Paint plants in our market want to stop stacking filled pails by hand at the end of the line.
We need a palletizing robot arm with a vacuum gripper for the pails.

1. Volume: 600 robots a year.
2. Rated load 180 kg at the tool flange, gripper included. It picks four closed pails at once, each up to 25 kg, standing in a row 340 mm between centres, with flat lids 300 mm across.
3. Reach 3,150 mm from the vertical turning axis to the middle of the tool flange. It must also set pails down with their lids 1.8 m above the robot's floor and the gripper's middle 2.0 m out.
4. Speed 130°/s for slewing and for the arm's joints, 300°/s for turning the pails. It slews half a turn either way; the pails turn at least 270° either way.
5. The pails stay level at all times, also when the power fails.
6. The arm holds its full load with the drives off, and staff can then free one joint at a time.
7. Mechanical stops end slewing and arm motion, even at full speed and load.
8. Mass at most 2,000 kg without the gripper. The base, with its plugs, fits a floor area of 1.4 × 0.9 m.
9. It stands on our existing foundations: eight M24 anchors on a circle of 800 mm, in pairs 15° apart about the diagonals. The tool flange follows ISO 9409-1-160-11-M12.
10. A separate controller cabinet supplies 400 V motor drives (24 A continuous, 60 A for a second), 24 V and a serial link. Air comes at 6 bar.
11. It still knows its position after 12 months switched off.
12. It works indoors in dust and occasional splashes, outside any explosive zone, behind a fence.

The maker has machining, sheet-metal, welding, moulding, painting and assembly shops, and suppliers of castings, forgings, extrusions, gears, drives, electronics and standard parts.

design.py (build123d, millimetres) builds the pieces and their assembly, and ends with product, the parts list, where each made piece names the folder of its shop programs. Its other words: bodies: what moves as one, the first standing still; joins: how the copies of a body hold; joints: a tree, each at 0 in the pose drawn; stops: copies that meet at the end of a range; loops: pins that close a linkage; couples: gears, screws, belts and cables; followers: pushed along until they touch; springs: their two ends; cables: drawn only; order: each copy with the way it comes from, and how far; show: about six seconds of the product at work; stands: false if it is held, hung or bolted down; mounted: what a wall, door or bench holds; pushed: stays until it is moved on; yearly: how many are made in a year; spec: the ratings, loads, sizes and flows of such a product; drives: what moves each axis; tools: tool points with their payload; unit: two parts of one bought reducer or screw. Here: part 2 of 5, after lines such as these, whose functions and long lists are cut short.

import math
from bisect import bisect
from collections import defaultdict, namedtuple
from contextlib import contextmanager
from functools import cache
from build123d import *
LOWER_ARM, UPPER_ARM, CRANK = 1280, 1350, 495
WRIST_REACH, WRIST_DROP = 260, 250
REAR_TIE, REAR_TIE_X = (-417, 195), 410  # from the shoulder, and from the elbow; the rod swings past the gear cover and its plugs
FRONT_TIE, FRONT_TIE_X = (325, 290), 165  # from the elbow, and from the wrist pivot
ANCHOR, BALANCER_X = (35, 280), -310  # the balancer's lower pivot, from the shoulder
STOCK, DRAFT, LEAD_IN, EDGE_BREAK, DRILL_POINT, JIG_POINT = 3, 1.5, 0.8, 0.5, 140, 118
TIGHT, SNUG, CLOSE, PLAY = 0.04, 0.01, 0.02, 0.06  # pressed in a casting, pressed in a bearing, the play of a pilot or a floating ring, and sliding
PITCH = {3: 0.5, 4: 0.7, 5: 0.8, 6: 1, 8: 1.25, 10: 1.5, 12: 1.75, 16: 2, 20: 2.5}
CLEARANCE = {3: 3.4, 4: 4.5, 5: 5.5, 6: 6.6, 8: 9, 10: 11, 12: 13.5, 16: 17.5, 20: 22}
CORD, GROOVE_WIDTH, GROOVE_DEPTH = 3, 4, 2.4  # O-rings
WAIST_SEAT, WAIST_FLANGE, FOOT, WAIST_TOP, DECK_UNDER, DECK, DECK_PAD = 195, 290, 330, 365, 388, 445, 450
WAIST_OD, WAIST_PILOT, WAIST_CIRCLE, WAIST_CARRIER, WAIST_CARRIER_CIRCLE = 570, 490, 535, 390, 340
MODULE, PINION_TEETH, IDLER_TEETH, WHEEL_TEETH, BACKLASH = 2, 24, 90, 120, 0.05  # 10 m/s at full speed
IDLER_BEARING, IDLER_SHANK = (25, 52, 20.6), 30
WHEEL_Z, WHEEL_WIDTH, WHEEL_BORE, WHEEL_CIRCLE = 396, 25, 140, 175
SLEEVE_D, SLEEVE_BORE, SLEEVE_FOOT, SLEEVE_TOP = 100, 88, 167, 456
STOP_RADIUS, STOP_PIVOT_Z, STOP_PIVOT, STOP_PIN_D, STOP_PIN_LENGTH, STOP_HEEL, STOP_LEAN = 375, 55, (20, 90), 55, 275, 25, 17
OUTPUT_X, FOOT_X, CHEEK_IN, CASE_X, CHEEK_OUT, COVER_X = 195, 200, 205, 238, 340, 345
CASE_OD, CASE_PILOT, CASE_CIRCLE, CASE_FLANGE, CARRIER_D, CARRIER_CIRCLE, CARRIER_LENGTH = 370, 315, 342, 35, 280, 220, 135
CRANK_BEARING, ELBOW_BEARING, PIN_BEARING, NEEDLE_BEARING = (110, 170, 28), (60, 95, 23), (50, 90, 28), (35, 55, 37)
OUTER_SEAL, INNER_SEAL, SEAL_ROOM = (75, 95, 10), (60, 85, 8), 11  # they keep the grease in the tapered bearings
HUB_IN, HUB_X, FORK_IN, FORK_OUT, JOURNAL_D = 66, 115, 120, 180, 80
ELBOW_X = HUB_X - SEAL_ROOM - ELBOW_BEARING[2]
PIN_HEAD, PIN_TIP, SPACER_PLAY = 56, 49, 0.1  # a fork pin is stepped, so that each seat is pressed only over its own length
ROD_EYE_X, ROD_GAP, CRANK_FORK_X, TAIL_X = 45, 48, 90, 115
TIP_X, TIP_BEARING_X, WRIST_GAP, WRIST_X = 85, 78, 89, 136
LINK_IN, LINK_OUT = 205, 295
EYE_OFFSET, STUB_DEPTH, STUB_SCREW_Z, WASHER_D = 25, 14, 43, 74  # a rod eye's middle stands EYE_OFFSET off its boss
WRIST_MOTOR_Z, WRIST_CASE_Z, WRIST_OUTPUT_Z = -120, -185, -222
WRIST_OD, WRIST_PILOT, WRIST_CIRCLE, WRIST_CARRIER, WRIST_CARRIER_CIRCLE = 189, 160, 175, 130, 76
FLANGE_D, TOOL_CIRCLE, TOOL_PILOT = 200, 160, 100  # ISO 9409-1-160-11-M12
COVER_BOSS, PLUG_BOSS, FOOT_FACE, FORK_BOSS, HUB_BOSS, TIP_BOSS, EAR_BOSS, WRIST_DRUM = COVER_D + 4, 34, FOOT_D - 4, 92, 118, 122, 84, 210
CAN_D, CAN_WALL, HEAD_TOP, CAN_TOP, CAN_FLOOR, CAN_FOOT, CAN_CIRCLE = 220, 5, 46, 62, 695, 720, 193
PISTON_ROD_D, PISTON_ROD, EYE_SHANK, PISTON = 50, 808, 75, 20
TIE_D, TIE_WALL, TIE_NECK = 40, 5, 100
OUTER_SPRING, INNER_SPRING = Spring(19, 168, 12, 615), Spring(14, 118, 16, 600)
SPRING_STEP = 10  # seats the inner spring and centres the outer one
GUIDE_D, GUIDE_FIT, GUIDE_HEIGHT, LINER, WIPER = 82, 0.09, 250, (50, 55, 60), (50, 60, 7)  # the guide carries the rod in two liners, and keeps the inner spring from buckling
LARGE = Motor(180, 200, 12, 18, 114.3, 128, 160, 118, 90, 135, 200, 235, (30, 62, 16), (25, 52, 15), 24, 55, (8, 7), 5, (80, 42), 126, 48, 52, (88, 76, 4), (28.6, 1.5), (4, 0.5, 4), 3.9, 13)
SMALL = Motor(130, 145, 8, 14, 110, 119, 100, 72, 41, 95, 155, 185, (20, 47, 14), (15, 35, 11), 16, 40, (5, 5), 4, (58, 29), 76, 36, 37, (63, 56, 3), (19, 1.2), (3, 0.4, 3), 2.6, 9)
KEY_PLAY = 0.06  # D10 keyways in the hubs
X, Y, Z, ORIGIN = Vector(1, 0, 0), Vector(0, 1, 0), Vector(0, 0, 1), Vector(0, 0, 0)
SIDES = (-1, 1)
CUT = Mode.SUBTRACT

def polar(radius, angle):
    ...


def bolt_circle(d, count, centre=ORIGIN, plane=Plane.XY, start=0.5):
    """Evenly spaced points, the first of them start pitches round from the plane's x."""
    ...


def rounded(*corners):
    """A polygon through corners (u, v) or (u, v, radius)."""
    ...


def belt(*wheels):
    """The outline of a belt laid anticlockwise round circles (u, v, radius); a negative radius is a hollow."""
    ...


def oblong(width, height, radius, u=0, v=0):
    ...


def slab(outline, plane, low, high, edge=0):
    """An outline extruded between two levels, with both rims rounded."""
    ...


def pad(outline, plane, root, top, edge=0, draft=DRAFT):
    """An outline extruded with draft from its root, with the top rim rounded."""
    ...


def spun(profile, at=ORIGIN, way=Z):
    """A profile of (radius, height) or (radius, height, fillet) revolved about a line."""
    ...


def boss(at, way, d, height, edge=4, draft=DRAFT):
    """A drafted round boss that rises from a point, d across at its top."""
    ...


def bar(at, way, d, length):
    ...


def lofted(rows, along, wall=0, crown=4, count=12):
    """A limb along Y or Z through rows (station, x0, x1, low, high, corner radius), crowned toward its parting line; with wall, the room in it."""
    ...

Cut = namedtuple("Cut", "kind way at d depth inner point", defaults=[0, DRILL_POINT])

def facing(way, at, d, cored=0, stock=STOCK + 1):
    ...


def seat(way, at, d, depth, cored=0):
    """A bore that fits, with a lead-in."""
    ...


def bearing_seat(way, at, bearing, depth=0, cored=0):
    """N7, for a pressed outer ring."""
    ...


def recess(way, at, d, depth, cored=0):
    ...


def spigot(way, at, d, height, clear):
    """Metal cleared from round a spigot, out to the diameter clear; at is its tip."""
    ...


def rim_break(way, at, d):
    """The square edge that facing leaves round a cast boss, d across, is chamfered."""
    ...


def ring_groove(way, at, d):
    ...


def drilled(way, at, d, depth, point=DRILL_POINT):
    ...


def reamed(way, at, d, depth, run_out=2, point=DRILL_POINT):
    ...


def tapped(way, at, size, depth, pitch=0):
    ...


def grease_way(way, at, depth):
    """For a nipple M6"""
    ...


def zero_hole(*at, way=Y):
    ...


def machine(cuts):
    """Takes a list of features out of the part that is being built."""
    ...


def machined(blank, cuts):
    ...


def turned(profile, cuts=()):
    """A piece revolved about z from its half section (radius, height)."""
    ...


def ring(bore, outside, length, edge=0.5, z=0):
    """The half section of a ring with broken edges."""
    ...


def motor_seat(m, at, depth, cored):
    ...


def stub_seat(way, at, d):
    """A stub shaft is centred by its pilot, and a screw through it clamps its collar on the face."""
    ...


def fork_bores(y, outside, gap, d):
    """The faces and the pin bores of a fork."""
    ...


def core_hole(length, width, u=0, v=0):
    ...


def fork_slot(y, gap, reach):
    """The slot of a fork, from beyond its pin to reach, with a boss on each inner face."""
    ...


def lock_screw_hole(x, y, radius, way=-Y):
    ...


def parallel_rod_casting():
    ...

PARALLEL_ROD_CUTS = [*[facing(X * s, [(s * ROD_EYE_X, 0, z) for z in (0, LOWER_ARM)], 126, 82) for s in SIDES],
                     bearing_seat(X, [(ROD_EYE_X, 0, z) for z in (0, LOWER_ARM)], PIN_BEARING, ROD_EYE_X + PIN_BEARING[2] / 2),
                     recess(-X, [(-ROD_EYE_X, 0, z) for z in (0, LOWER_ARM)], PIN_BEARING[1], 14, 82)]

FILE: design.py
def make_parallel_rod():
    return machined(parallel_rod_casting(), PARALLEL_ROD_CUTS)


# ---------------------------------------------------------------- Upper arm, link and wrist housing

UPPER_ARM_ROWS = [(-350, -74, 74, 50, 140, 28), (-280, -77, 77, 56, 212, 34), (-210, -79, 79, 62, 290, 38), (-130, -80, 80, 68, 322, 40), (85, -82, 82, 76, 312, 42), (300, -84, 84, 80, 283, 44),
                  (540, -85, 85, 66, 245, 46), (800, -82, 82, 24, 197, 46), (1050, -78, 78, -20, 143, 44), (1250, -76, 76, -54, 94, 38), (UPPER_ARM, -76, 76, -59, 59, 26)]
UPPER_ARM_WALL = 10
UPPER_ARM_CLAMP = Vector(0, 130, 250)
ELBOW_NIPPLES = [(s * (ELBOW_X - 3), 0, -71.5) for s in SIDES]
WINDOWS = [((0, 222), (170, 208)), ((448, 172), (628, 144))]
DRESS_BOSSES = [(115, -313, 122), (115, -117, 112), (90, 714, 155), (90, 706, 97), (84, 1201, 56), (84, 1190, -2)]  # half width, y, z
DRESS_PADS = [(90, (358, 204), (354, 160)), (84, (1136, 62), (1128, 20))]
HUMP_PAD = (-66, 287)


def upper_arm_casting():
    saddle = belt((-CRANK, 0, 63), (-385, -14, -42), (-118, -16, -44), (0, 0, 73), (135, 6, -58), (284, 102, 16), (276, 122, 16), (-322, 102, 58))
    blend = rounded((-102, -10), (102, -10), (102, -3), (87, 4, 22), (76, 52), (-76, 52), (-87, 4, 22), (-102, -3))
    with BuildPart() as arm:
        add(lofted(UPPER_ARM_ROWS, Y, count=30))
        with BuildPart():
            add([pad(saddle, Plane.YZ, 0, s * (HUB_X - 3), 10) for s in SIDES])
            add(Solid.make_loft([(Plane.XZ.offset(-y) * blend.moved(Pos(0, z))).outer_wire() for y, z in ((-310, 125), (-225, 156), (284, 137))], ruled=True))
            add(slab(rounded((130, -600), (130, 170), (66, 320), (-66, 320), (-130, 170), (-130, -600)), Plane.XY, -100, 200), mode=Mode.INTERSECT)
        for s in SIDES:
            add([boss((s * 100, y, 0), X * s, d, x + STOCK - 100, 2) for y, d, x in ((0, HUB_BOSS, HUB_X), (-CRANK, FORK_BOSS, TAIL_X))])
            add(boss((0, UPPER_ARM, 0), X * s, TIP_BOSS, TIP_X + STOCK, 6))
            add([boss((s * (x - 16), y, z), X * s, 30, 16, 3, 20) for x, y, z in DRESS_BOSSES])
            add([pad(belt((*a, 20), (*b, 20)), Plane.YZ, s * (x - 14), s * x, 3, 15) for x, a, b in DRESS_PADS])
            add(pad(oblong(50, 22, 5, *HUMP_PAD), Plane.YZ, s * 72, s * 83, 2, 10))
        with BuildPart(mode=CUT):
            add(lofted(UPPER_ARM_ROWS, Y, UPPER_ARM_WALL, count=30))
            add(slab(rounded((100, -300), (100, 1220), (30, 1300), (-30, 1300), (-100, 1220), (-100, -300)), Plane.XY, -100, 400), mode=Mode.INTERSECT)
        add(slab(belt((-392, 56, 14), (-92, 56, 14), (0, 0, -80), (92, 92, 14), (180, 100, 14), (170, 116, 12), (-322, 102, 44)), Plane.YZ, -98, 98, 10), mode=CUT)
        add(slab(oblong(2 * HUB_IN, 330, 36, 0, 5), Plane.XY, -100, 110), mode=CUT)  # cable way from the lower arm
        add(slab(oblong(96, 110, 26, 0, -318), Plane.XY, 0, 70), mode=CUT)
        add(slab(oblong(84, 106, 26, 0, 221), Plane.XZ, 170, 330), mode=CUT)
        add(slab(oblong(88, 190, 26, 0, UPPER_ARM), Plane.XY, -100, 34), mode=CUT)  # cable way to the wrist
        add(fork_slot(-CRANK, ROD_GAP, 90), mode=CUT)
        add([slab(belt((*a, 35), (*b, 35)), Plane.YZ, -100, 100) for a, b in WINDOWS], mode=CUT)
        add([pad(belt((*a, 43), (*b, 43)), Plane.YZ, s * 88, s * 76, draft=38) for a, b in WINDOWS for s in SIDES], mode=CUT)
        add(boss(UPPER_ARM_CLAMP + Z * 51, -Z, 28, 51, 3, 6))
        add([bar((-130, y, 0), X, d, 260) for y, d in ((-CRANK, 44), (0, 79), (UPPER_ARM, 82))], mode=CUT)
    return arm.part


UPPER_ARM_CUTS = [
    *fork_bores(-CRANK, TAIL_X, ROD_GAP, 98),
    *[rim_break(X * s, [(s * x, y, 0)], d) for s in SIDES for x, y, d in ((TAIL_X, -CRANK, FORK_BOSS), (HUB_X, 0, HUB_BOSS), (TIP_X, UPPER_ARM, TIP_BOSS))],
    *[cut for s in SIDES for cut in (facing(X * s, [(s * HUB_X, 0, 0)], 124, 79), bearing_seat(X * s, [(s * HUB_X, 0, 0)], ELBOW_BEARING, HUB_X - ELBOW_X, 79),
                                     seat(X * s, [(s * ELBOW_X, 0, 0)], INNER_SEAL[1], ELBOW_X - HUB_IN + 1, 79),
                                     facing(X * s, [(s * TIP_X, UPPER_ARM, 0)], 128, 82), bearing_seat(X * s, [(s * TIP_X, UPPER_ARM, 0)], PIN_BEARING, TIP_X - TIP_BEARING_X + PIN_BEARING[2]))],
]
UPPER_ARM_HOLES = [
    lock_screw_hole(80, -CRANK, 61), tapped(-Z, [UPPER_ARM_CLAMP], 6, 11), *[cut for p in ELBOW_NIPPLES for cut in grease_way(-Z, p, 31)],
    *[tapped(X * s, [(s * x, y, z) for x, y, z in DRESS_BOSSES] + [(s * x, *p) for x, *pair in DRESS_PADS for p in pair], 10, 24) for s in SIDES],
]


def make_upper_arm():
    return machined(upper_arm_casting(), UPPER_ARM_CUTS + UPPER_ARM_HOLES)


LINK_SKEW, LINK_MIDDLE, LINK_REAR_BOSS, LINK_NIPPLE = 9.5, 276, 314, (255, 0, -73.5)


def link_casting():
    web = Plane((LINK_MIDDLE, 0, 0), x_dir=(*polar(1, 90 + LINK_SKEW), 0), z_dir=(*polar(1, LINK_SKEW), 0))
    rear, front = [(y / math.cos(math.radians(LINK_SKEW)), z) for y, z in (REAR_TIE, FRONT_TIE)]
    with BuildPart() as link:
        add(slab(belt((0, 0, 66), (*front, 38), (-270, 170, 112), (*rear, 38)), web, -26, 20, 6))
        for pocket in (belt((-92, 32, 18), (-32, 96, 16), (-50, 266, 18), (-275, 236, 30), (-345, 190, 18)), belt((62, 76, 18), (250, 280, 18), (0, 270, 18), (16, 100, 16))):
            add([pad(pocket, web, -30, -8, 5, 4), pad(pocket, web, 24, 2, 5, 4)], mode=CUT)
        add(slab(core_hole(120, 44, -160, 205), web, -30, 30), mode=CUT)
        add(spun([(0, LINK_IN - STOCK), (70, LINK_IN - STOCK, 6), (73, 260), (72, LINK_OUT + 15 + STOCK, 6), (0, LINK_OUT + 15 + STOCK)], way=X))
        add(slab(Face(Wire.make_circle(45)).moved(Pos(REAR_TIE)), Plane.YZ, LINK_REAR_BOSS, REAR_TIE_X - EYE_OFFSET + STOCK, 5))
        add(slab(Face(Wire.make_circle(45)).moved(Pos(FRONT_TIE)), Plane.YZ, FRONT_TIE_X + EYE_OFFSET - STOCK, 252, 5))
        add([bar((180, 0, 0), X, 87, 150), boss((LINK_REAR_BOSS - 2, *REAR_TIE), X, 40, 16, 6, 10)], mode=CUT)
    return link.part


LINK_CUTS = [
    facing(X, [(LINK_OUT + 15, 0, 0)], 150, 87), bearing_seat(X, [(LINK_OUT + 15, 0, 0)], ELBOW_BEARING, ELBOW_BEARING[2] + 15),
    *stub_seat(X, (REAR_TIE_X - EYE_OFFSET, *REAR_TIE), 94),
    facing(-X, [(LINK_IN, 0, 0)], 146, 87), bearing_seat(-X, [(LINK_IN, 0, 0)], ELBOW_BEARING, ELBOW_BEARING[2] + SEAL_ROOM),
    *stub_seat(-X, (FRONT_TIE_X + EYE_OFFSET, *FRONT_TIE), 94),
]
LINK_HOLES = grease_way(-Z, LINK_NIPPLE, 32)


def make_link():
    return machined(link_casting(), LINK_CUTS + LINK_HOLES)


HORN_BOSSES, HORN_PAD, SIDE_BOSS = [(300, 215), (298, 152)], (315, 258), (255, -130)
WRIST_CLAMP, HOSE_CLAMP = (3 - WRIST_X, 185, -120), Vector(22, 130, -137)
WRIST_PLUGS = [(Vector(0, WRIST_REACH, -140) + way * 104, way) for way in (Vector(polar(1, 75)), Vector(polar(1, 105)))]  # oil filler and vent


def wrist_housing_casting():
    inner, outer = WRIST_GAP + 3, WRIST_X - 3
    with BuildPart() as wrist:
        add(slab(belt((0, 0, 52), (150, -122, 34), (272, -132, 24)), Plane.YZ, -outer, -inner, 8))
        add(slab(belt((0, 0, 52), (165, -140, 36), (318, -156, 20), (*FRONT_TIE, 47), (92, 50, -32)), Plane.YZ, inner, outer, 8))
        add(pad(belt((150, -70, 22), (306, -84, 18), (326, 222, 22), (290, 214, 14)), Plane.YZ, inner - 2, inner + 22, 6, 10), mode=CUT)
        add(pad(belt((110, -62, 16), (176, -130, 24), (292, -130, 22), (300, 200, 16)), Plane.YZ, outer + 2, outer - 6, 3, 25), mode=CUT)
        add(bar((110, FRONT_TIE[0], FRONT_TIE[1] + 45), Z, 90, 10), mode=CUT)  # a flat to stand on in the mill
        add([boss((inner + 24, *p), -X, 26, 20, 3, 10) for p in HORN_BOSSES])
        add(pad(core_hole(48, 20, *HORN_PAD), Plane.YZ, inner + 2, inner - 5, 2, 10))
        add(boss((2 - outer, *SIDE_BOSS), -X, 24, 6, 2, 10))
        add(boss((110, *FRONT_TIE), X, 76, FRONT_TIE_X - EYE_OFFSET + STOCK - 110, 2))
        add(slab(oblong(220, 150, 20, 0, 205), Plane.XY, -150, WRIST_MOTOR_Z - 4, 6))
        add(spun([(0, WRIST_CASE_Z - STOCK), (WRIST_DRUM / 2, WRIST_CASE_Z - STOCK), (104, WRIST_MOTOR_Z - 2, 10), (83, WRIST_MOTOR_Z - 2), (82, WRIST_MOTOR_Z + STOCK), (0, WRIST_MOTOR_Z + STOCK)], (0, WRIST_REACH, 0)))
        for s in SIDES:
            add([boss((s * 110, 0, 0), X * s, EAR_BOSS, WRIST_X + STOCK - 110, 2), boss((s * 110, 0, 0), X * -s, 68, 110 - WRIST_GAP + STOCK, 2)])
        add(spun([(0, -200), (WRIST_PILOT / 2 - STOCK, -200), (WRIST_PILOT / 2 - STOCK, -150, 4), (52, -150), (52, -100), (0, -100)], (0, WRIST_REACH, 0)), mode=CUT)
        add(bar((-150, 0, 0), X, PIN_BEARING[0] - 6, 300), mode=CUT)
    return wrist.part


WRIST_HOUSING_CUTS = [
    *fork_bores(0, WRIST_X, WRIST_GAP, 90), *stub_seat(X, (FRONT_TIE_X - EYE_OFFSET, *FRONT_TIE), 82),
    *[rim_break(X * s, [(s * WRIST_X, 0, 0)], EAR_BOSS) for s in SIDES], rim_break(-Z, [(0, WRIST_REACH, WRIST_CASE_Z)], WRIST_DRUM),
    facing(-Z, [(0, WRIST_REACH, WRIST_CASE_Z)], 214, 154), seat(-Z, [(0, WRIST_REACH, WRIST_CASE_Z)], WRIST_PILOT, 30, 154),
    tapped(-Z, bolt_circle(WRIST_CIRCLE, 12, (0, WRIST_REACH, WRIST_CASE_Z)), 8, 18),
    facing(Z, [(0, WRIST_REACH, WRIST_MOTOR_Z)], 167, 104), *motor_seat(SMALL, (0, WRIST_REACH, WRIST_MOTOR_Z), 8, 104),
]
WRIST_HOUSING_HOLES = [lock_screw_hole(112, 0, 52, Z), tapped(-X, [(WRIST_GAP + 7, *p) for p in HORN_BOSSES], 10, 16), tapped(-X, [WRIST_CLAMP], 6, 11),
                       tapped(-Y, [HOSE_CLAMP], 6, 11), tapped(-X, [(-WRIST_X - 1, *SIDE_BOSS)], 8, 14), zero_hole(0, WRIST_REACH + 105, -170),
                       tapped(-X, [Vector(WRIST_GAP - 2, *HORN_PAD) + Y * (s * 14) for s in SIDES], 6, 11),
                       *[cut for point, way in WRIST_PLUGS for cut in (tapped(way, [point], 10, 10, 1), drilled(way, [point], 8, 56, JIG_POINT))]]


def make_wrist_housing():
    return machined(wrist_housing_casting(), WRIST_HOUSING_CUTS + WRIST_HOUSING_HOLES)


# ---------------------------------------------------------------- Motors

MOTOR_WALL, SHIELD, NOSE_SHOULDER, RESOLVER_LENGTH, CAP_FLANGE, SOCKET = 26, 20, 12, 18, 10, 28
MOTOR_DRAFT = 1.1
# The housing is heated to 150 C and shrunk on the stator: 0.2 on 160, of which 0.08 and a grip of 1,100 N m are left at 100 C. A set screw clocks the two
SHRINK_FIT, STATOR_SLOT = 1 / 800, 3
# Each coil is wound on one tooth and potted, so its ends are short; at rated torque the air gap bears 15 kPa
STATOR_FOOT, COIL_END, COIL_GAP, SLOTS, POLES = MOTOR_WALL + 4, 9, 2, 18, 12
# The front bearing locates the rotor: a circlip holds it on the shaft, and a retainer, centred on its outer ring, clamps it in the housing
RETAINER_FLOOR, RETAINER_TOP, RETAINER_GAP, CLIP_PLAY = MOTOR_WALL - 2, MOTOR_WALL + 4, 0.2, 0.1
END_FLOAT, WAVE_FREE = 2.4, 4.4  # the rear bearing floats under a wave spring, which is squeezed 1.5 to 2.2 over all tolerances
SOCKET_PLATE, SOCKET_SHEET, SOCKET_X = (80, 40), 6, 20
SOCKET_THREADS = {"Motor socket": 20, "Feedback socket": 16}  # M23 for power, M17 for resolver, brake and thermistor: neither plug fits the other's socket
SOCKET_SCREWS = [(a * 34, b * 14) for a in SIDES for b in SIDES]
LEAD_HOLE_X, EARTH_X = -24, -6  # both lie behind the power socket


def motor_outline(m):
    """A square with a flute in each corner for the flange screws."""
    half, root = m.side / 2, polar(m.circle / 2, 45)[0] - m.bolt - 1
    corner = [(half, root - 4, 5), (root, root, m.bolt), (root - 4, half, 5)]
    return rounded(*[(*tuple(Vector(u, v).rotate(Axis.Z, 90 * k))[:2], r) for k in range(4) for u, v, r in corner])


def tie_screws(m, z):
    return [(a * m.tie_at[0], b * m.tie_at[1], z) for a in SIDES for b in SIDES]


def socket_pad(m, u=0, v=0):
    """A point on the face under the socket plate."""
    return Vector(u, -m.side / 2 - 1, m.cap - SOCKET_PLATE[1] / 2 - 2 + v)


def motor_sockets(m):
    """Power, then feedback."""
    return [socket_pad(m, s * SOCKET_X) - Y * SOCKET_SHEET for s in SIDES]


def retainer_screws(m, z):
    return bolt_circle(m.retainer[1], 4, (0, 0, z))


def stator_housing_casting(m):
    with BuildPart() as housing:
        add(pad(oblong(m.side + 2, m.side + 2, m.bolt * 2), Plane.XY, m.flange, -STOCK))
        add(pad(motor_outline(m), Plane.XY, m.flange, m.joint + STOCK, draft=MOTOR_DRAFT))
        add(bar((0, 0, -4), Z, m.pilot + 2 * STOCK, 4))
        add(spun([(0, -5), (m.front[1] / 2 - 4, -5), (m.front[1] / 2 - 4, MOTOR_WALL), (m.stator / 2 - STOCK, MOTOR_WALL, 3), (m.stator / 2 - STOCK, 200), (0, 200)]), mode=CUT)
    return housing.part


def stator_housing_cuts(m):
    _, bearing, width = m.front
    return [
        spigot(-Z, [(0, 0, -4)], m.pilot - CLOSE, 4, m.side * 1.36), ring_groove(-Z, [ORIGIN], m.seal), seat(-Z, [(0, 0, -4)], bearing, 7, bearing - 8),
        drilled(-Z, bolt_circle(m.circle, 4), CLEARANCE[m.bolt], m.flange + 1),
        facing(Z, [(0, 0, m.joint)], m.side * 1.2, m.stator - 6), seat(Z, [(0, 0, m.joint)], m.stator, m.joint - STATOR_FOOT, m.stator - 6),
        facing(Z, [(0, 0, RETAINER_FLOOR)], m.retainer[0] + 2, bearing - 8), seat(Z, [(0, 0, RETAINER_FLOOR)], bearing - 2 * SNUG, RETAINER_FLOOR + width - MOTOR_WALL, bearing - 8),
        tapped(Z, tie_screws(m, m.joint), m.tie, 18),
    ]


def stator_key(m, radius):
    return Vector(0, -radius, sum(rotor_span(m)) / 2)


def stator_housing_holes(m):
    return [tapped(-Y, [stator_key(m, m.side / 2)], 6, (m.side - m.stator) / 2 + 3), tapped(Z, retainer_screws(m, RETAINER_FLOOR), m.retainer[2], 12)]


def make_stator_housing(m=LARGE):
    return machined(stator_housing_casting(m), stator_housing_cuts(m) + stator_housing_holes(m))


def brake_housing_casting(m):
    with BuildPart() as housing:
        add(pad(motor_outline(m), Plane.XY, m.cap + STOCK, m.joint - STOCK, draft=MOTOR_DRAFT))
        add(bar((0, 0, m.joint - 4), Z, m.stator + 2 * STOCK, 4))
        add(pad(oblong(SOCKET_PLATE[0] + 2, 24, 3, 0, socket_pad(m).Y - STOCK + 12), Plane.XY, m.cap + STOCK, m.cap - SOCKET_PLATE[1] - 4, draft=MOTOR_DRAFT))
        floor = m.joint + SHIELD + STOCK
        add(spun([(0, 0), (m.rear[0] / 2 + 3, 0), (m.rear[0] / 2 + 3, floor), (m.brake / 2 + 5, floor), (m.brake / 2 + 7, floor - 9), (m.stator / 2, floor - 9, 3), (m.stator / 2 + 1, 300), (0, 300)]), mode=CUT)
        add(boss(earth_screw(m) - Z * 9, Z, 16, 11, 0))
    return housing.part


def brake_screws(m, z):
    return bolt_circle(m.brake - 12, 3, (0, 0, z), start=0.75)


def beside_brake(m, x, z, inset=0):
    """A point half way between the brake and the wall, on the side of the sockets."""
    return Vector(x, -math.sqrt(((m.brake + m.stator) / 4 - inset) ** 2 - x**2), z)


def earth_screw(m):
    return beside_brake(m, EARTH_X, m.joint + SHIELD + 1, 0.5)


def lead_mouth(m):
    """Where the leads leave the shield, over the coils."""
    return beside_brake(m, LEAD_HOLE_X, rotor_span(m)[1] + COIL_END + COIL_GAP)


def coil_room(m):
    """The large motor's coils reach into the shield, round its bearing"""
    depth = lead_mouth(m).Z - (m.joint - 4)
    return [Cut("groove", -Z, [(0, 0, m.joint - 4)], m.stator - 6, depth, m.rotor + 4), recess(-Z, [lead_mouth(m) - Z * depth], 24, depth)] if depth > 0 else []


def brake_housing_cuts(m):
    bore, bearing, width = m.rear
    return [
        spigot(-Z, [(0, 0, m.joint - 4)], m.stator - CLOSE, 4, m.side * 1.2), seat(-Z, [(0, 0, m.joint - 4)], bearing + CLOSE, width + 4 + END_FLOAT, bore + 6),
        *coil_room(m), drilled(-Z, [lead_mouth(m)], m.lead_hole, lead_bush_length(m) + 1), drilled(-Z, tie_screws(m, m.joint), CLEARANCE[m.tie], 34),
        facing(Z, [(0, 0, m.cap)], m.side * 1.25, m.stator), seat(Z, [(0, 0, m.joint + SHIELD + STOCK)], m.brake, STOCK, bore + 6),  # centres the brake, and with it the resolver
        tapped(Z, brake_screws(m, m.joint + SHIELD), m.tie, 12), drilled(Z, tie_screws(m, m.cap), CLEARANCE[m.tie], 34), facing(Z, [earth_screw(m)], 11.5),
        facing(-Y, [socket_pad(m)], 98), tapped(-Y, [socket_pad(m, *p) for p in SOCKET_SCREWS], 4, 12),
        *[recess(-Y, [socket_pad(m, s * SOCKET_X)], d + 4, 30) for s, d in zip(SIDES, SOCKET_THREADS.values())],
    ]


def brake_housing_holes(m):
    return [tapped(Z, [earth_screw(m)], 4, 9)]


def make_brake_housing(m=LARGE):
    return machined(brake_housing_casting(m), brake_housing_cuts(m) + brake_housing_holes(m))


def octagon(flats):
    return rounded(*[(*polar(flats / 2 / math.cos(math.pi / 8), 22.5 + 45 * k), flats / 4) for k in range(8)])


def motor_cap_casting(m):
    with BuildPart() as cap:
        add(pad(motor_outline(m), Plane.XY, m.cap - STOCK, m.cap + CAP_FLANGE + 1, draft=MOTOR_DRAFT))
        add(pad(octagon(m.side - 2), Plane.XY, m.cap - STOCK, m.length, 7))
        add(pad(octagon(m.side - 34), Plane.XY, m.cap - 5, m.length - 6, 4), mode=CUT)
    return cap.part


def motor_cap_cuts(m):
    return [facing(-Z, [(0, 0, m.cap)], m.side * 1.2, m.side - 38), recess(Z, tie_screws(m, m.length), 2 * m.tie + 2, m.length - m.cap - CAP_FLANGE),
            drilled(Z, tie_screws(m, m.cap + CAP_FLANGE), CLEARANCE[m.tie], CAP_FLANGE + 1)]


def make_motor_cap(m=LARGE):
    return machined(motor_cap_casting(m), motor_cap_cuts(m))


def rotor_span(m):
    return STATOR_FOOT + COIL_END, STATOR_FOOT + COIL_END + m.stack


def nose_screw(m):
    return m.key[0]


def key_span(m):
    """The middle and the length of the key."""
    return -(m.reach + NOSE_SHOULDER) / 2 - 1, (m.reach - NOSE_SHOULDER - 11) // 2 * 2


def shaft_top(m):
    return m.joint + SHIELD + m.brake_length + RESOLVER_LENGTH


def motor_shaft_profile(m):
    nose, front, rear, core = (m.nose - SNUG) / 2, (m.front[0] + SNUG) / 2, (m.rear[0] + SNUG) / 2, (m.front[0] + 2 + TIGHT) / 2
    hub, tail, brake = (m.rear[0] - 3 + TIGHT) / 2, (m.rear[0] - 6 - CLOSE) / 2, m.joint + SHIELD
    stack, end = rotor_span(m)[0], shaft_top(m) - 1
    return [(0, -m.reach), (nose - 1, -m.reach), (nose, 1 - m.reach), (nose, -NOSE_SHOULDER), (front - 0.5, -NOSE_SHOULDER), (front, 1 - NOSE_SHOULDER), (front, MOTOR_WALL), (m.front[0] / 2 + 4, MOTOR_WALL),
            (m.front[0] / 2 + 4, stack), (core, stack), (core, m.joint - 6), (m.rear[0] / 2 + 3, m.joint), (rear, m.joint), (rear, brake + 1), (rear - 0.5, brake + 2), (hub, brake + 2),
            (hub, brake + m.brake_length - 1), (hub - 0.5, brake + m.brake_length), (tail, brake + m.brake_length), (tail, end - 1), (tail - 0.5, end), (0, end)]


def motor_shaft_cuts(m):
    return [tapped(-Z, [(0, 0, -m.reach)], nose_screw(m), 18), tapped(Z, [(0, 0, shaft_top(m) - 1)], 4, 10)]


def circlip_groove(m):
    """DIN 471: diameter, from, to."""
    end = MOTOR_WALL - m.front[2]
    return m.circlip[0], end - m.circlip[1] - CLIP_PLAY, end


def make_motor_shaft(m=LARGE):
    (middle, length), (groove, start, end) = key_span(m), circlip_groove(m)
    with BuildPart() as shaft:
        add(turned(motor_shaft_profile(m), motor_shaft_cuts(m)))
        add(spun(ring(groove, m.front[1], end - start, 0, start)), mode=CUT)
        with BuildSketch(Plane.YZ.offset(m.nose / 2)), Locations((0, middle)):
            SlotOverall(length, m.key[0], rotation=90)  # DIN 6885 keyway
        extrude(amount=-key_depth(m), mode=CUT)
    return shaft.part


def key_depth(m):
    return (m.key[1] + 1) / 2


def retainer_profile(m):
    pilot, outside, foot = m.front[1] / 2 + 0.05, m.retainer[0] / 2, RETAINER_FLOOR + RETAINER_GAP
    bore = m.front[1] / 2 - 4
    return [(bore, MOTOR_WALL), (pilot, MOTOR_WALL), (pilot, foot + 0.4), (pilot + 0.4, foot), (outside, foot), (outside, RETAINER_TOP - 0.4), (outside - 0.4, RETAINER_TOP), (bore, RETAINER_TOP)]


def retainer_cuts(m):
    return [drilled(Z, retainer_screws(m, RETAINER_TOP), CLEARANCE[m.retainer[2]], RETAINER_TOP - RETAINER_FLOOR + 1)]


def make_bearing_retainer(m=LARGE):
    return turned(retainer_profile(m), retainer_cuts(m))


SOCKET_PLATE_CUTS = [drilled(-Z, SOCKET_SCREWS, CLEARANCE[4], SOCKET_SHEET + 2), *[tapped(-Z, [(s * SOCKET_X, 0)], d, SOCKET_SHEET + 4, 1.5) for s, d in zip(SIDES, SOCKET_THREADS.values())]]


def socket_plate_blank():
    return plate(SOCKET_PLATE, 5, SOCKET_SHEET)


def make_socket_plate():
    return machined(socket_plate_blank(), SOCKET_PLATE_CUTS)


def make_wrist_bearing_retainer():
    return make_bearing_retainer(SMALL)


def make_wrist_stator_housing():
    return make_stator_housing(SMALL)


def make_wrist_brake_housing():
    return make_brake_housing(SMALL)


def make_wrist_motor_cap():
    return make_motor_cap(SMALL)


def make_wrist_motor_shaft():
    return make_motor_shaft(SMALL)


def make_key(m):
    middle, length = key_span(m)
    with BuildPart() as key:
        with BuildSketch(Plane.YZ.offset(m.nose / 2 - key_depth(m))), Locations((0, middle)):
            SlotOverall(length, m.key[0] + 2 * SNUG, rotation=90)
        extrude(amount=m.key[1])
    return key.part


def make_stator(m):
    low, high = rotor_span(m)
    bore, outside = m.rotor / 2 + 1, m.stator * (1 + SHRINK_FIT) / 2
    with BuildPart() as stator:
        add(spun([(bore, low), (bore + 3, low), (bore + 3, STATOR_FOOT, 2), (outside, STATOR_FOOT), (outside, high), (outside - 5, high),
                  (outside - 5, high + COIL_END, 2), (bore + 3, high + COIL_END, 2), (bore + 3, high), (bore, high)]))
        with BuildSketch(Plane.XY.offset(low)):
            with PolarLocations(bore, SLOTS):
                Rectangle(6, 3)  # slot mouths
            with Locations((0, -m.stator / 2)):
                Rectangle(6.1, 2 * STATOR_SLOT)
        extrude(amount=high - low, mode=CUT)
    return stator.part

def make_rotor(m):
    low, high = rotor_span(m)
    with BuildPart() as rotor:
        with BuildSketch(Plane.XY.offset(low)):
            Circle(m.rotor / 2)
            Circle(m.front[0] / 2 + 1, mode=CUT)
            with PolarLocations(m.rotor / 2, POLES):
                Rectangle(7, 3, mode=CUT)  # gaps between the magnets
            with PolarLocations(0.28 * m.rotor, POLES // 2):
                Circle(m.rotor // 10, mode=CUT)  # they keep the inertia down
        extrude(amount=high - low)
    return rotor.part


def resolver_screws(m, z):
    return bolt_circle(m.resolver + 9, 2, (0, 0, z), start=0)


def make_brake(m):
    top = m.joint + SHIELD + m.brake_length
    return turned(ring(m.rear[0] + 17, m.brake - CLOSE, m.brake_length, z=m.joint + SHIELD), [drilled(Z, brake_screws(m, top), CLEARANCE[m.tie], m.brake_length + 4), drilled(Z, resolver_screws(m, top), 3, 8)])


def make_brake_hub(m):
    r, low, high = m.rear[0] / 2, m.joint + SHIELD + 2, m.joint + SHIELD + m.brake_length
    return turned([(r - 1.5, low), (r + 8, low), (r + 8, low + 20), (r + 2, low + 20), (r + 2, high), (r - 1.5, high)])


def make_resolver(m):
    z, r = m.joint + SHIELD + m.brake_length, m.resolver / 2
    pilot = (m.rear[0] + 17 - CLOSE) / 2  # in the brake's bore
    section = [(r - 8, z - 3), (pilot, z - 3), (pilot, z), (r + 9, z), (r + 9, z + 3), (r, z + 3), (r, z + RESOLVER_LENGTH), (r - 8, z + RESOLVER_LENGTH)]
    return turned(section, [drilled(Z, resolver_screws(m, z + 3), CLEARANCE[3], 4)])


def make_resolver_rotor(m):
    return turned(ring(m.rear[0] - 6, m.resolver - 17, RESOLVER_LENGTH, 0, m.joint + SHIELD + m.brake_length))


def make_bearing_spring(m):
    (width, thickness, waves), outside = m.wave, m.rear[1] / 2 - 0.5
    rise, angles = END_FLOAT + 0.2 - thickness, [k * 45 / waves for k in range(8 * waves)]
    rims = [Edge.make_spline([Vector(*polar(r, a), rise * math.sin(math.radians(waves * a / 2)) ** 2) for a in angles], periodic=True) for r in (outside - width, outside)]
    with BuildPart() as spring:
        add(Solid.extrude(Face.make_surface_from_curves(*rims), Z * thickness))
    return spring.part


def make_circlip(m):
    groove, thickness = m.circlip
    with BuildPart() as clip:
        with BuildSketch():
            Circle(groove * 5 / 8)
            Circle(groove / 2, mode=CUT)
            with Locations((groove / 2, 0)):
                Rectangle(groove / 2, 3, mode=CUT)
        extrude(amount=thickness)
    return clip.part


def lead_bush_length(m):
    return m.joint + SHIELD + STOCK - lead_mouth(m).Z


def make_lead_bush(m):
    r, length = m.lead_hole / 2 - 0.05, lead_bush_length(m)
    return turned([(r - 0.3, -1), (r + 1, -1), (r + 1, 0), (r, 0), (r, length), (r - 0.4, length), (r - 0.8, length - 1), (r - 0.8, 0)])


def make_motor_socket(piece):
    tail = SOCKET_THREADS[piece] / 2
    r = 1.3 * tail
    return turned([(0, -10), (tail, -10), (tail, 0), (r, 0), (r, 5), (r - 1.5, 5), (r - 1.5, 9), (r, 9), (r, 20), (r - 4, SOCKET), (0, SOCKET)])


# ---------------------------------------------------------------- Gears and reducers

GEAR_NOSE, RACE_PLAY, PILOT_SEAL = 30, 0.03, 8  # the O-ring on a pilot lies PILOT_SEAL from the flange


def toothed(teeth):
    """An involute spur gear of 20 degrees, with a tooth on +x."""
    pitch = MODULE * teeth / 2
    base, root, tip = pitch * math.cos(math.radians(20)), pitch - 1.25 * MODULE, pitch + MODULE

    def involute(r):
        angle = math.acos(min(base / r, 1))
        return math.tan(angle) - angle

    def flank(r, k, side):
        return polar(r, k * 360 / teeth + side * math.degrees((math.pi * MODULE / 2 - BACKLASH) / 2 / pitch + involute(pitch) - involute(r)))

    start, edges = max(base, root), []
    for k in range(teeth):
        for side in SIDES:
            edges.append(Edge.make_three_point_arc(*[flank(r, k, side) for r in (start, (start + tip) / 2, tip)]))
            edges += [Edge.make_line(flank(root, k, side), flank(start, k, side))] if start > root else []
        edges += [Edge.make_line(flank(tip, k, -1), flank(tip, k, 1)), Edge.make_line(flank(root, k, 1), flank(root, k + 1, -1))]
    return Face(Wire.combine(edges)[0])


WHEEL_CUTS = [seat(Z, [(0, 0, WHEEL_WIDTH)], WHEEL_BORE, WHEEL_WIDTH + 0.5, WHEEL_BORE - 6), recess(Z, bolt_circle(WHEEL_CIRCLE, 6, (0, 0, WHEEL_WIDTH)), 15, 9),
              recess(Z, bolt_circle(WHEEL_CIRCLE, 6, (0, 0, WHEEL_WIDTH - 9)), CLEARANCE[8], 16.5)]


def make_centre_gear():
    with BuildPart() as wheel:
        extrude(toothed(WHEEL_TEETH), WHEEL_WIDTH, dir=Z)
        machine(WHEEL_CUTS)
    return wheel.part


IDLER_SEAT, IDLER_TIP, IDLER_STEP = IDLER_BEARING[1] - 2 * SNUG, MODULE * (IDLER_TEETH + 2) / 2, WHEEL_Z + IDLER_BEARING[2]
IDLER_BORE = [(23, WHEEL_WIDTH), (23, IDLER_BEARING[2]), (IDLER_SEAT / 2, IDLER_BEARING[2]), (IDLER_SEAT / 2, LEAD_IN), (IDLER_SEAT / 2 + LEAD_IN, 0)]
IDLER_PIN = [(0, WHEEL_Z + 0.5), (12, WHEEL_Z + 0.5), (12.5 + SNUG / 2, WHEEL_Z + 1.5), (12.5 + SNUG / 2, IDLER_STEP), (14.5, IDLER_STEP), ((IDLER_SHANK + TIGHT) / 2, IDLER_STEP + 1),
             ((IDLER_SHANK + TIGHT) / 2, DECK_PAD), (18, DECK_PAD), (18, DECK_PAD + 3), (17, DECK_PAD + 4), (0, DECK_PAD + 4)]
IDLER_PIN_CUTS = [tapped(-Z, [(0, 0, WHEEL_Z + 0.5)], 8, 18)]


def make_idler():
    with BuildPart() as idler:
        extrude(toothed(IDLER_TEETH), WHEEL_WIDTH, dir=Z)
        add(spun([*IDLER_BORE, (0, 0), (0, WHEEL_WIDTH)]), mode=CUT)
    return idler.part


def make_idler_pin():
    return turned(IDLER_PIN, IDLER_PIN_CUTS)


PINION_FOOT, PINION_WIDTH, PINION_HUB = -LARGE.reach - 1, 28, 42


def keyway_top(m):
    return m.nose / 2 - key_depth(m) + m.key[1] + 0.3


def make_pinion():
    with BuildPart() as pinion:
        extrude(toothed(PINION_TEETH).moved(Pos(0, 0, PINION_FOOT)), PINION_WIDTH, dir=Z)
        add(bar((0, 0, PINION_FOOT), Z, PINION_HUB, -NOSE_SHOULDER - PINION_FOOT))
        with BuildSketch():
            Circle(LARGE.nose / 2)
            Rectangle(keyway_top(LARGE), LARGE.key[0] + KEY_PLAY, align=(Align.MIN, Align.CENTER))
        extrude(amount=PINION_FOOT, mode=CUT)
    return pinion.part


def make_input_gear(m):
    with BuildPart() as gear:
        add(turned(ring(CLEARANCE[nose_screw(m)], m.nose + 18, m.reach + GEAR_NOSE - NOSE_SHOULDER - 1, 1, -m.reach - GEAR_NOSE)))
        with BuildSketch():
            Circle(m.nose / 2)
            Rectangle(keyway_top(m), m.key[0] + KEY_PLAY, align=(Align.MIN, Align.CENTER))
        extrude(amount=-m.reach, mode=CUT)
    return gear.part


def race(radius, low, high):
    return [(radius, low), (radius + 8, low), (radius + 8, high), (radius, high)]


def reducer_case(bore, pilot, outside, circle, screw, count, low, under, over, high, sealed=1):
    a, b, c = bore / 2, (pilot - CLOSE) / 2, outside / 2
    z, floor = (over + PILOT_SEAL if sealed > 0 else under - PILOT_SEAL) - GROOVE_WIDTH / 2, pilot / 2 - GROOVE_DEPTH
    flange, groove = [(b, under), (c, under), (c, over), (b, over)], [(b, z), (floor, z), (floor, z + GROOVE_WIDTH), (b, z + GROOVE_WIDTH)]
    side = flange + groove if sealed > 0 else groove + flange
    return turned([(a, low), (b - 1, low), (b, low + 1), *side, (b, high - 1), (b - 1, high), (a, high), *race(a, under - RACE_PLAY, over + RACE_PLAY)[::-1]],
                  [drilled(Z, bolt_circle(circle, count, (0, 0, over - 0.5)), CLEARANCE[screw], over - under)])


def make_waist_case():
    return reducer_case(WAIST_CARRIER, WAIST_PILOT, WAIST_OD, WAIST_CIRCLE, 12, 16, WAIST_SEAT + 12, WAIST_FLANGE, FOOT, WAIST_TOP)


def make_waist_carrier():
    r = (WAIST_CARRIER - PLAY) / 2
    section = [(68, WAIST_SEAT), (r - 1, WAIST_SEAT), (r, WAIST_SEAT + 1), *race(r, WAIST_FLANGE, FOOT), (r, WAIST_TOP), (68, WAIST_TOP), *race(68, WAIST_FLANGE - RACE_PLAY, FOOT + RACE_PLAY)[::-1]]
    return turned(section, [drilled(-Z, bolt_circle(WAIST_CARRIER_CIRCLE, 16, (0, 0, WAIST_SEAT)), 16, 34), ring_groove(-Z, [(0, 0, WAIST_SEAT)], WRIST_PILOT - GROOVE_DEPTH)])


def make_waist_input():
    r, pilot = 68 - RACE_PLAY, (WHEEL_BORE - PLAY) / 2
    return turned([(56, WAIST_SEAT + 10), (r, WAIST_SEAT + 10), *race(r, WAIST_FLANGE, FOOT), (r, WHEEL_Z - 18), (100, WHEEL_Z - 18), (100, WHEEL_Z), (pilot, WHEEL_Z), (pilot, WHEEL_Z + 10), (56, WHEEL_Z + 10)],
                  [drilled(Z, bolt_circle(WHEEL_CIRCLE, 6, (0, 0, WHEEL_Z)), 8, 18)])


def make_shoulder_case():
    under = CASE_X - OUTPUT_X
    return reducer_case(CARRIER_D, CASE_PILOT, CASE_OD, CASE_CIRCLE, 12, 16, 10, under, under + CASE_FLANGE, CARRIER_LENGTH, -1)


def make_shoulder_carrier():
    bolts = bolt_circle(CARRIER_CIRCLE, 12, (0, 0, CARRIER_LENGTH))
    bore, r, under = LARGE.nose / 2 + 10, (CARRIER_D - PLAY) / 2, CASE_X - OUTPUT_X
    pilot = [(r - 1, 0), ((CARRIER_D - CLOSE) / 2, 1), ((CARRIER_D - CLOSE) / 2, 7), (r, 8)]
    section = [(0, 0), *pilot, *race(r, under, under + CASE_FLANGE), (r, CARRIER_LENGTH), (bore, CARRIER_LENGTH), (bore, 30), (0, 30)]
    return turned(section, [recess(Z, bolts, 26, 17), drilled(Z, bolts, CLEARANCE[16], CARRIER_LENGTH)])


def make_wrist_case():
    over = WRIST_CASE_Z - WRIST_OUTPUT_Z
    return reducer_case(WRIST_CARRIER, WRIST_PILOT, WRIST_OD, WRIST_CIRCLE, 8, 12, 6, over - 20, over, 65)


CARRIER_DOWEL = Vector(-57, 0, 0)
DIAMOND_TIP, DIAMOND_SHANK = (7.95, 6), (10, 10)  # a diamond pin's ends, as (diameter, length)


def make_wrist_carrier():
    r, over = (WRIST_CARRIER - PLAY) / 2, WRIST_CASE_Z - WRIST_OUTPUT_Z
    return turned([(0, 0), (r - 1, 0), (r, 1), *race(r, over - 20, over), (r, 65), (SMALL.nose / 2 + 10, 65), (SMALL.nose / 2 + 10, 15), (0, 15)],
                  [drilled(-Z, bolt_circle(WRIST_CARRIER_CIRCLE, 8), 10, 24), drilled(-Z, [CARRIER_DOWEL], DIAMOND_SHANK[0], DIAMOND_SHANK[1] + 1), drilled(-Z, [ORIGIN], 10, 16)])  # the last is the oil drain


TOOL_FLANGE = [(TOOL_PILOT / 2 + 1, 0), (FLANGE_D / 2 - 2, 0), (FLANGE_D / 2, 2), (FLANGE_D / 2, 30), (FLANGE_D / 2 - 2, 32), (WRIST_CARRIER / 2 + 0.5, 32), (WRIST_CARRIER / 2, 31.5), (WRIST_CARRIER / 2, 28),
               (20, 28), (20, 8), (TOOL_PILOT / 2, 8), (TOOL_PILOT / 2, 1)]
TOOL_DOWEL = Vector(TOOL_CIRCLE / 2, 0, 0)
TOOL_FLANGE_CUTS = [recess(-Z, bolt_circle(WRIST_CARRIER_CIRCLE, 8, (0, 0, 8)), 18, 10), drilled(-Z, bolt_circle(WRIST_CARRIER_CIRCLE, 8, (0, 0, 18)), CLEARANCE[10], 11),
                    tapped(-Z, bolt_circle(TOOL_CIRCLE, 12, start=0)[1:], 12, 23), reamed(-Z, [TOOL_DOWEL], 12, 15), reamed(-Z, [CARRIER_DOWEL], 8, 29)]
TOOL_FLANGE_HOLES = [zero_hole(0, FLANGE_D / 2, 16)]


def make_tool_flange():
    return turned(TOOL_FLANGE, TOOL_FLANGE_CUTS + TOOL_FLANGE_HOLES)


CABLE_SLEEVE = [(SLEEVE_BORE / 2, SLEEVE_FOOT), (SLEEVE_D / 2 - 0.5, SLEEVE_FOOT), (SLEEVE_D / 2 + TIGHT, SLEEVE_FOOT + 1.5), (SLEEVE_D / 2 + TIGHT, WAIST_SEAT), (SLEEVE_D / 2, WAIST_SEAT + 1),
                (SLEEVE_D / 2, SLEEVE_TOP - 3), (SLEEVE_D / 2 - 1, SLEEVE_TOP), (SLEEVE_BORE / 2, SLEEVE_TOP)]


def make_cable_sleeve():
    return turned(CABLE_SLEEVE)


STOP_PIN = [(0, -STOP_HEEL), (STOP_PIN_D / 2 - 2, -STOP_HEEL), (STOP_PIN_D / 2, 2 - STOP_HEEL), (STOP_PIN_D / 2, STOP_PIN_LENGTH - 2), (STOP_PIN_D / 2 - 2, STOP_PIN_LENGTH), (0, STOP_PIN_LENGTH)]
STOP_PIN_CUTS = [drilled(Y, [(0, STOP_PIN_D / 2, 0)], STOP_PIVOT[0] + 0.5, STOP_PIN_D + 2)]


def make_stop_pin():
    return turned(STOP_PIN, STOP_PIN_CUTS)


# ---------------------------------------------------------------- Pivots

EYE_HALF = NEEDLE_BEARING[2] / 2
EYE_IN, EYE_OUT = EYE_OFFSET - EYE_HALF, EYE_OFFSET + EYE_HALF
STUB_THREAD = (30, 1.5, EYE_OUT + 4, EYE_OUT + 16)  # size, pitch, from, to
RING_NUT_THREAD, LINK_THREAD = (JOURNAL_D, 2, FORK_OUT, FORK_OUT + 17), (60, 2, LINK_OUT, LINK_OUT + 13)
LEFT_STUB_X = -BALANCER_X - EYE_OFFSET


def stub_end(z):
    """Collar, bearing seat and thread of a rod pivot, from the face of its boss."""
    r, end = (NEEDLE_BEARING[0] - SNUG) / 2, STUB_THREAD[3]
    steps = [(WASHER_D / 2, EYE_IN - 2), (21, EYE_IN - 2), (21, EYE_IN), (r, EYE_IN), (r, EYE_OUT - 1.5), (r - 0.5, EYE_OUT - 0.5), (15, EYE_OUT - 0.5), (15, end - 1), (14, end), (0, end)]
    return [(radius, z + height) for radius, height in steps]


JOURNAL_SEAT, JOURNAL_BODY, SEAL_LAND = ELBOW_BEARING[0] + TIGHT + SNUG, JOURNAL_D + TIGHT, OUTER_SEAL[0] / 2


def journal_root():
    """Pressed in the fork's ear. The through rod sets the bearings, and holds each journal's ring nut tight on its ear."""
    r, body, shoulder, end = JOURNAL_SEAT / 2, JOURNAL_BODY / 2, HUB_X - SEAL_ROOM, RING_NUT_THREAD[3]
    return [(0, HUB_IN), (r - 1, HUB_IN), (r, HUB_IN + 2), (r, shoulder), (34, shoulder), (SEAL_LAND, shoulder + 4), (SEAL_LAND, HUB_X + 1), (body, FORK_IN - 1), (body, FORK_OUT - 1),
            (JOURNAL_D / 2, FORK_OUT), (JOURNAL_D / 2, end - 1.5), (JOURNAL_D / 2 - 1.5, end)]


LINK_X = LINK_IN + SEAL_ROOM
STUB_SHAFT = [(0, -STUB_DEPTH), (17, -STUB_DEPTH), (17.5 + TIGHT / 2, 1.5 - STUB_DEPTH), (17.5 + TIGHT / 2, 0), (WASHER_D / 2, 0), *stub_end(0)]
STUB_SHAFT_CUTS = [recess(Z, [(0, 0, STUB_THREAD[3])], 19, STUB_THREAD[3] - STUB_SCREW_Z), drilled(Z, [(0, 0, STUB_SCREW_Z)], CLEARANCE[12], STUB_SCREW_Z + STUB_DEPTH + 0.3)]
LEFT_JOURNAL = [*journal_root(), (WASHER_D / 2, RING_NUT_THREAD[3]), *stub_end(LEFT_STUB_X)]
LEFT_JOURNAL_CUTS = [tapped(-Z, [(0, 0, HUB_IN)], 20, 42)]
RIGHT_JOURNAL = [*journal_root(), (SEAL_LAND, RING_NUT_THREAD[3]), (SEAL_LAND, LINK_X - 4), (34, LINK_X), (JOURNAL_SEAT / 2, LINK_X), (JOURNAL_SEAT / 2, LINK_X + 24),
                 (30 + SNUG / 2, LINK_X + 28), (30 + SNUG / 2, LINK_OUT - 2), (30, LINK_OUT - 1), (30, LINK_THREAD[3] - 1.5), (28.5, LINK_THREAD[3]), (0, LINK_THREAD[3])]
RIGHT_JOURNAL_CUTS = [drilled(way, [(0, 0, z)], CLEARANCE[20], (LINK_THREAD[3] - HUB_IN) / 2 + 2) for way, z in ((-Z, HUB_IN), (Z, LINK_THREAD[3]))]
SEALING_WASHER = ring(42.3, WASHER_D - 2, 1.9, 0)  # guides the eye sideways, and shields the bearing's own seal
COVER_WASHER = [(15.1, 0), (21, 0), (21, 2), (WASHER_D / 2, 2), (WASHER_D / 2, 5), (WASHER_D / 2 - 2, 7), (15.1, 7)]
LINK_CAP = [(42, -12), (47, -12), (47.5 + TIGHT, -10.5), (47.5 + TIGHT, 0), (69, 0), (69, 20), (66, 28), (58, 34), (0, 34), (0, 28), (42, 28)]
WRIST_CAP, WRIST_CAP_THREAD = [(0, -5), (40, -5), (42, -3), (42, 0), (10, 0), (10, 30), (8, 32), (0, 32)], (20, PITCH[20], 5, 32)


def spacer_profile(start, pilot, face, gap):
    """Its pilot hangs it in the bore until the pin is in, and its bevelled rim leads it into the fork."""
    r, end = PIN_BEARING[1] / 2 - 0.2, gap - SPACER_PLAY
    return [(25.05, start + 1), (25.6, start), (31, start), (31, pilot), (r - 0.5, pilot), (r, pilot + 0.5), (r, face + 0.5), (49, face + 0.5), (49, end - 1.5), (42, end), (25.6, end), (25.05, end - 1)]


ROD_SPACER, WRIST_SPACER = spacer_profile(PIN_BEARING[2] / 2, ROD_EYE_X - 12, ROD_EYE_X, ROD_GAP), spacer_profile(TIP_BEARING_X, TIP_BEARING_X + 0.5, TIP_X, WRIST_GAP)
PIN_SEATS = [PIN_HEAD + TIGHT, PIN_BEARING[0] + SNUG, PIN_TIP + TIGHT]


def pin_profile(half, gap):
    """The head stops on the first spacer."""
    head, middle, tip = (d / 2 for d in PIN_SEATS)
    return [(0, -half), (head - 1, -half), (head, 1 - half), (head, -gap - 1), (head - 0.5, SPACER_PLAY - gap), (middle, SPACER_PLAY - gap), (middle, gap - 3), (tip, gap - 1), (tip, half - 2), (tip - 1, half), (0, half)]


def puller_holes(half):
    return [tapped(Z * s, [(0, 0, s * half)], 20, 28) for s in SIDES]


WRIST_PIN_CUTS = [*[drilled(Z * s, [(0, 0, s * WRIST_X)], 21, 8, JIG_POINT) for s in SIDES], *puller_holes(WRIST_X - 8)]


def make_stub_shaft():
    return turned(STUB_SHAFT, STUB_SHAFT_CUTS)


def make_left_journal():
    return turned(LEFT_JOURNAL, LEFT_JOURNAL_CUTS)


def make_right_journal():
    return turned(RIGHT_JOURNAL, RIGHT_JOURNAL_CUTS)


def make_sealing_washer():
    return turned(SEALING_WASHER)


def make_cover_washer():
    return turned(COVER_WASHER)


def make_link_cap():
    return turned(LINK_CAP)


def make_rod_spacer():
    return turned(ROD_SPACER)


def make_wrist_spacer():
    return turned(WRIST_SPACER)


def make_wrist_cap():
    return turned(WRIST_CAP)


def make_crank_pin():
    return turned(pin_profile(CRANK_FORK_X, ROD_GAP), puller_holes(CRANK_FORK_X))


def make_tail_pin():
    return turned(pin_profile(TAIL_X, ROD_GAP), puller_holes(TAIL_X))


def make_wrist_pin():
    return turned(pin_profile(WRIST_X, WRIST_GAP), WRIST_PIN_CUTS)


EYE_NIPPLES = {"Tie eye": (-Z, 46), "Rod eye": (-Y, 37.5), "Can head": (Z, 44.5)}  # way and radius; each feeds the groove in its bearing's outer ring


def eye_holes(eye):
    way, radius = EYE_NIPPLES[eye]
    return grease_way(way, way * radius, radius - 25)


def eye_cuts(d):
    bore = NEEDLE_BEARING[1]
    return [*[facing(X * s, [(s * EYE_HALF, 0, 0)], d, bore - 6) for s in SIDES], bearing_seat(X, [(EYE_HALF, 0, 0)], NEEDLE_BEARING, 2 * EYE_HALF + 0.5, bore - 6)]


def eye_casting(d, shank):
    bore = NEEDLE_BEARING[1] / 2 - STOCK
    with BuildPart() as eye:
        add([boss(ORIGIN, X * s, d, EYE_HALF + 2, 4) for s in SIDES])
        add(spun(shank))
        add(spun([(0, -30), (bore + 1, -30), (bore, 0), (bore + 1, 30), (0, 30)], way=X), mode=CUT)
    return eye.part


def tie_eye_casting():
    return eye_casting(90, [(0, 30), (17, 30), (17, 42), (TIE_D / 2 + 1, 62, 30), (TIE_D / 2, TIE_NECK + 2), (17, TIE_NECK + 2), (17, TIE_NECK + 24 + STOCK), (0, TIE_NECK + 25 + STOCK)])


TIE_EYE_CUTS = [*eye_cuts(94), facing(Z, [(0, 0, TIE_NECK + 25)], 38), spigot(Z, [(0, 0, TIE_NECK + 25)], TIE_D - 2 * TIE_WALL - 0.3, 25, TIE_D + 4)]


def make_tie_eye():
    return machined(tie_eye_casting(), TIE_EYE_CUTS + eye_holes("Tie eye"))


def make_lower_tie_tube():
    return turned(ring(TIE_D - 2 * TIE_WALL, TIE_D, LOWER_ARM - 2 * TIE_NECK, 0, TIE_NECK))


def make_upper_tie_tube():
    return turned(ring(TIE_D - 2 * TIE_WALL, TIE_D, UPPER_ARM - 2 * TIE_NECK, 0, TIE_NECK))


# ---------------------------------------------------------------- Balancer

CAN_BORE, CAN_SPAN, GUIDE_FOOT, GUIDE_TOP = CAN_D - 2 * CAN_WALL, (10 - CAN_FOOT, -CAN_TOP - 6), -CAN_FOOT - 10, GUIDE_HEIGHT - CAN_FLOOR
CAN_RING = [(88, -CAN_TOP - 26), (CAN_BORE / 2 - 0.2, -CAN_TOP - 26), (CAN_BORE / 2 - 0.2, -CAN_TOP - 6), (CAN_D / 2, -CAN_TOP - 6), (CAN_D / 2, -CAN_TOP), (88, -CAN_TOP)]
CAN_RING_CUTS = [tapped(Z, bolt_circle(CAN_CIRCLE, 8, (0, 0, -CAN_TOP)), 8, 18)]
CAN_END = [(GUIDE_D / 2 + 0.5, -CAN_FOOT), (CAN_D / 2 - 3, -CAN_FOOT), (CAN_D / 2, 3 - CAN_FOOT), (CAN_D / 2, 10 - CAN_FOOT), (CAN_BORE / 2 - 0.2, 10 - CAN_FOOT), (CAN_BORE / 2 - 0.2, -CAN_FLOOR),
           (64.5, -CAN_FLOOR), (63, SPRING_STEP - CAN_FLOOR), (GUIDE_D / 2, SPRING_STEP - CAN_FLOOR), (GUIDE_D / 2, 1.5 - CAN_FOOT)]
CAN_VENT = Vector(-62, 0, -CAN_FOOT)  # it opens between the two springs
CAN_END_CUTS = [tapped(-Z, [CAN_VENT], 10, 10, 1), drilled(-Z, [CAN_VENT], 6, CAN_FOOT - CAN_FLOOR + SPRING_STEP + 1)]
LINER_FLOORS = (GUIDE_FOOT + WIPER[2] + LINER[2], GUIDE_TOP - LINER[2])
GUIDE_BUSH = [(WIPER[1] / 2 + 0.5, GUIDE_FOOT), (43, GUIDE_FOOT), (44, GUIDE_FOOT + 1), (44, -CAN_FOOT), ((GUIDE_D + GUIDE_FIT) / 2, -CAN_FOOT), ((GUIDE_D + GUIDE_FIT) / 2, SPRING_STEP - CAN_FLOOR),
              (GUIDE_D / 2 - 0.5, SPRING_STEP + 3 - CAN_FLOOR), (GUIDE_D / 2 - 0.5, GUIDE_TOP - 20), (GUIDE_D / 2 - 6, GUIDE_TOP), (LINER[1] / 2 + 0.5, GUIDE_TOP), (LINER[1] / 2, GUIDE_TOP - 1),
              (LINER[1] / 2, LINER_FLOORS[1]), (26, LINER_FLOORS[1]), (26, LINER_FLOORS[0]), (LINER[1] / 2, LINER_FLOORS[0]), (LINER[1] / 2, GUIDE_FOOT + WIPER[2]),
              (WIPER[1] / 2, GUIDE_FOOT + WIPER[2]), (WIPER[1] / 2, GUIDE_FOOT + 1)]
PISTON_PLATE = [(11, 0), (25.1, 0), (25.1, -22), (39, -22), (42, -19), (42, -SPRING_STEP), (63, -SPRING_STEP), (64.5, 0), (86, 0), (86, PISTON - 2), (84, PISTON), (11, PISTON)]
ROD_SLEEVE = [(25.15, 0), (36, 0), (39, 3), (39, 184), (37, 186), (31, 186), (31, 60), (26, 60), (25.15, 58)]
PEG_Z = 50  # a set screw in the rod pegs the sleeve
ROD_SLEEVE_CUTS = [drilled(-Y, [(0, -39, PEG_Z)], 10.2, 16)]
PISTON_ROD_CUTS = [tapped(-Z, [ORIGIN], 20, 36), tapped(Z, [(0, 0, PISTON_ROD)], 20, 36), tapped(-Y, [(0, -PISTON_ROD_D / 2, PEG_Z)], 10, 14)]


def make_can():
    return turned(ring(CAN_BORE, CAN_D, CAN_SPAN[1] - CAN_SPAN[0], 0, CAN_SPAN[0]))


def make_can_ring():
    return turned(CAN_RING, CAN_RING_CUTS)


def make_can_end():
    return turned(CAN_END, CAN_END_CUTS)


def make_guide_bush():
    return turned(GUIDE_BUSH)


def make_piston():
    return turned(PISTON_PLATE)


def make_piston_rod():
    return machined(bar(ORIGIN, Z, PISTON_ROD_D, PISTON_ROD), PISTON_ROD_CUTS)


def make_rod_sleeve():
    return turned(ROD_SLEEVE, ROD_SLEEVE_CUTS)


def can_head_casting():
    with BuildPart() as head:
        add(boss((0, 0, -CAN_TOP - STOCK), Z, CAN_D - 1, CAN_TOP + STOCK - HEAD_TOP, 5))
        add(slab(belt((-70, -52, 4), (70, -52, 4), (0, 0, 44)), Plane.YZ, 2 - EYE_HALF, EYE_HALF - 2, 3))
        add([boss(ORIGIN, X * s, WASHER_D, EYE_HALF + 2, 1) for s in SIDES])
        add(bar((-30, 0, 0), X, NEEDLE_BEARING[1] - 6, 60), mode=CUT)
    return head.part


CAN_HEAD_CUTS = [facing(-Z, [(0, 0, -CAN_TOP)], CAN_D + 4), recess(Z, bolt_circle(CAN_CIRCLE, 8, (0, 0, -HEAD_TOP)), 15, 6),
                 drilled(Z, bolt_circle(CAN_CIRCLE, 8, (0, 0, -HEAD_TOP - 6)), CLEARANCE[8], 10.5), *eye_cuts(WASHER_D + 3)]
JACK_HOLES = [(s * 42, s * 60, -HEAD_TOP) for s in SIDES]  # with the arm upright, two screws hold the piston back, and the balancer slides off its pivots
CAN_HEAD_HOLES = [tapped(Z, JACK_HOLES, 20, CAN_TOP - HEAD_TOP + 6), *eye_holes("Can head")]


def make_can_head():
    return machined(can_head_casting(), CAN_HEAD_CUTS + CAN_HEAD_HOLES)


def rod_eye_casting():
    return eye_casting(73, [(0, 28), (16, 28), (16, 34), (27, 52, 12), (27, EYE_SHANK + 1.5), (0, EYE_SHANK + 3.5)])


ROD_EYE_CUTS = [*eye_cuts(80), facing(Z, [(0, 0, EYE_SHANK)], 58), tapped(Z, [(0, 0, EYE_SHANK)], 20, 30)]


def make_rod_eye():
    return machined(rod_eye_casting(), ROD_EYE_CUTS + eye_holes("Rod eye"))


def coil(spring, length):
    return turned(ring(spring.outer - 2 * spring.wire, spring.outer, length, 0))


def make_outer_spring():
    return coil(OUTER_SPRING, SPRING_LENGTH)


def make_inner_spring():
    return coil(INNER_SPRING, SPRING_LENGTH - 2 * SPRING_STEP)
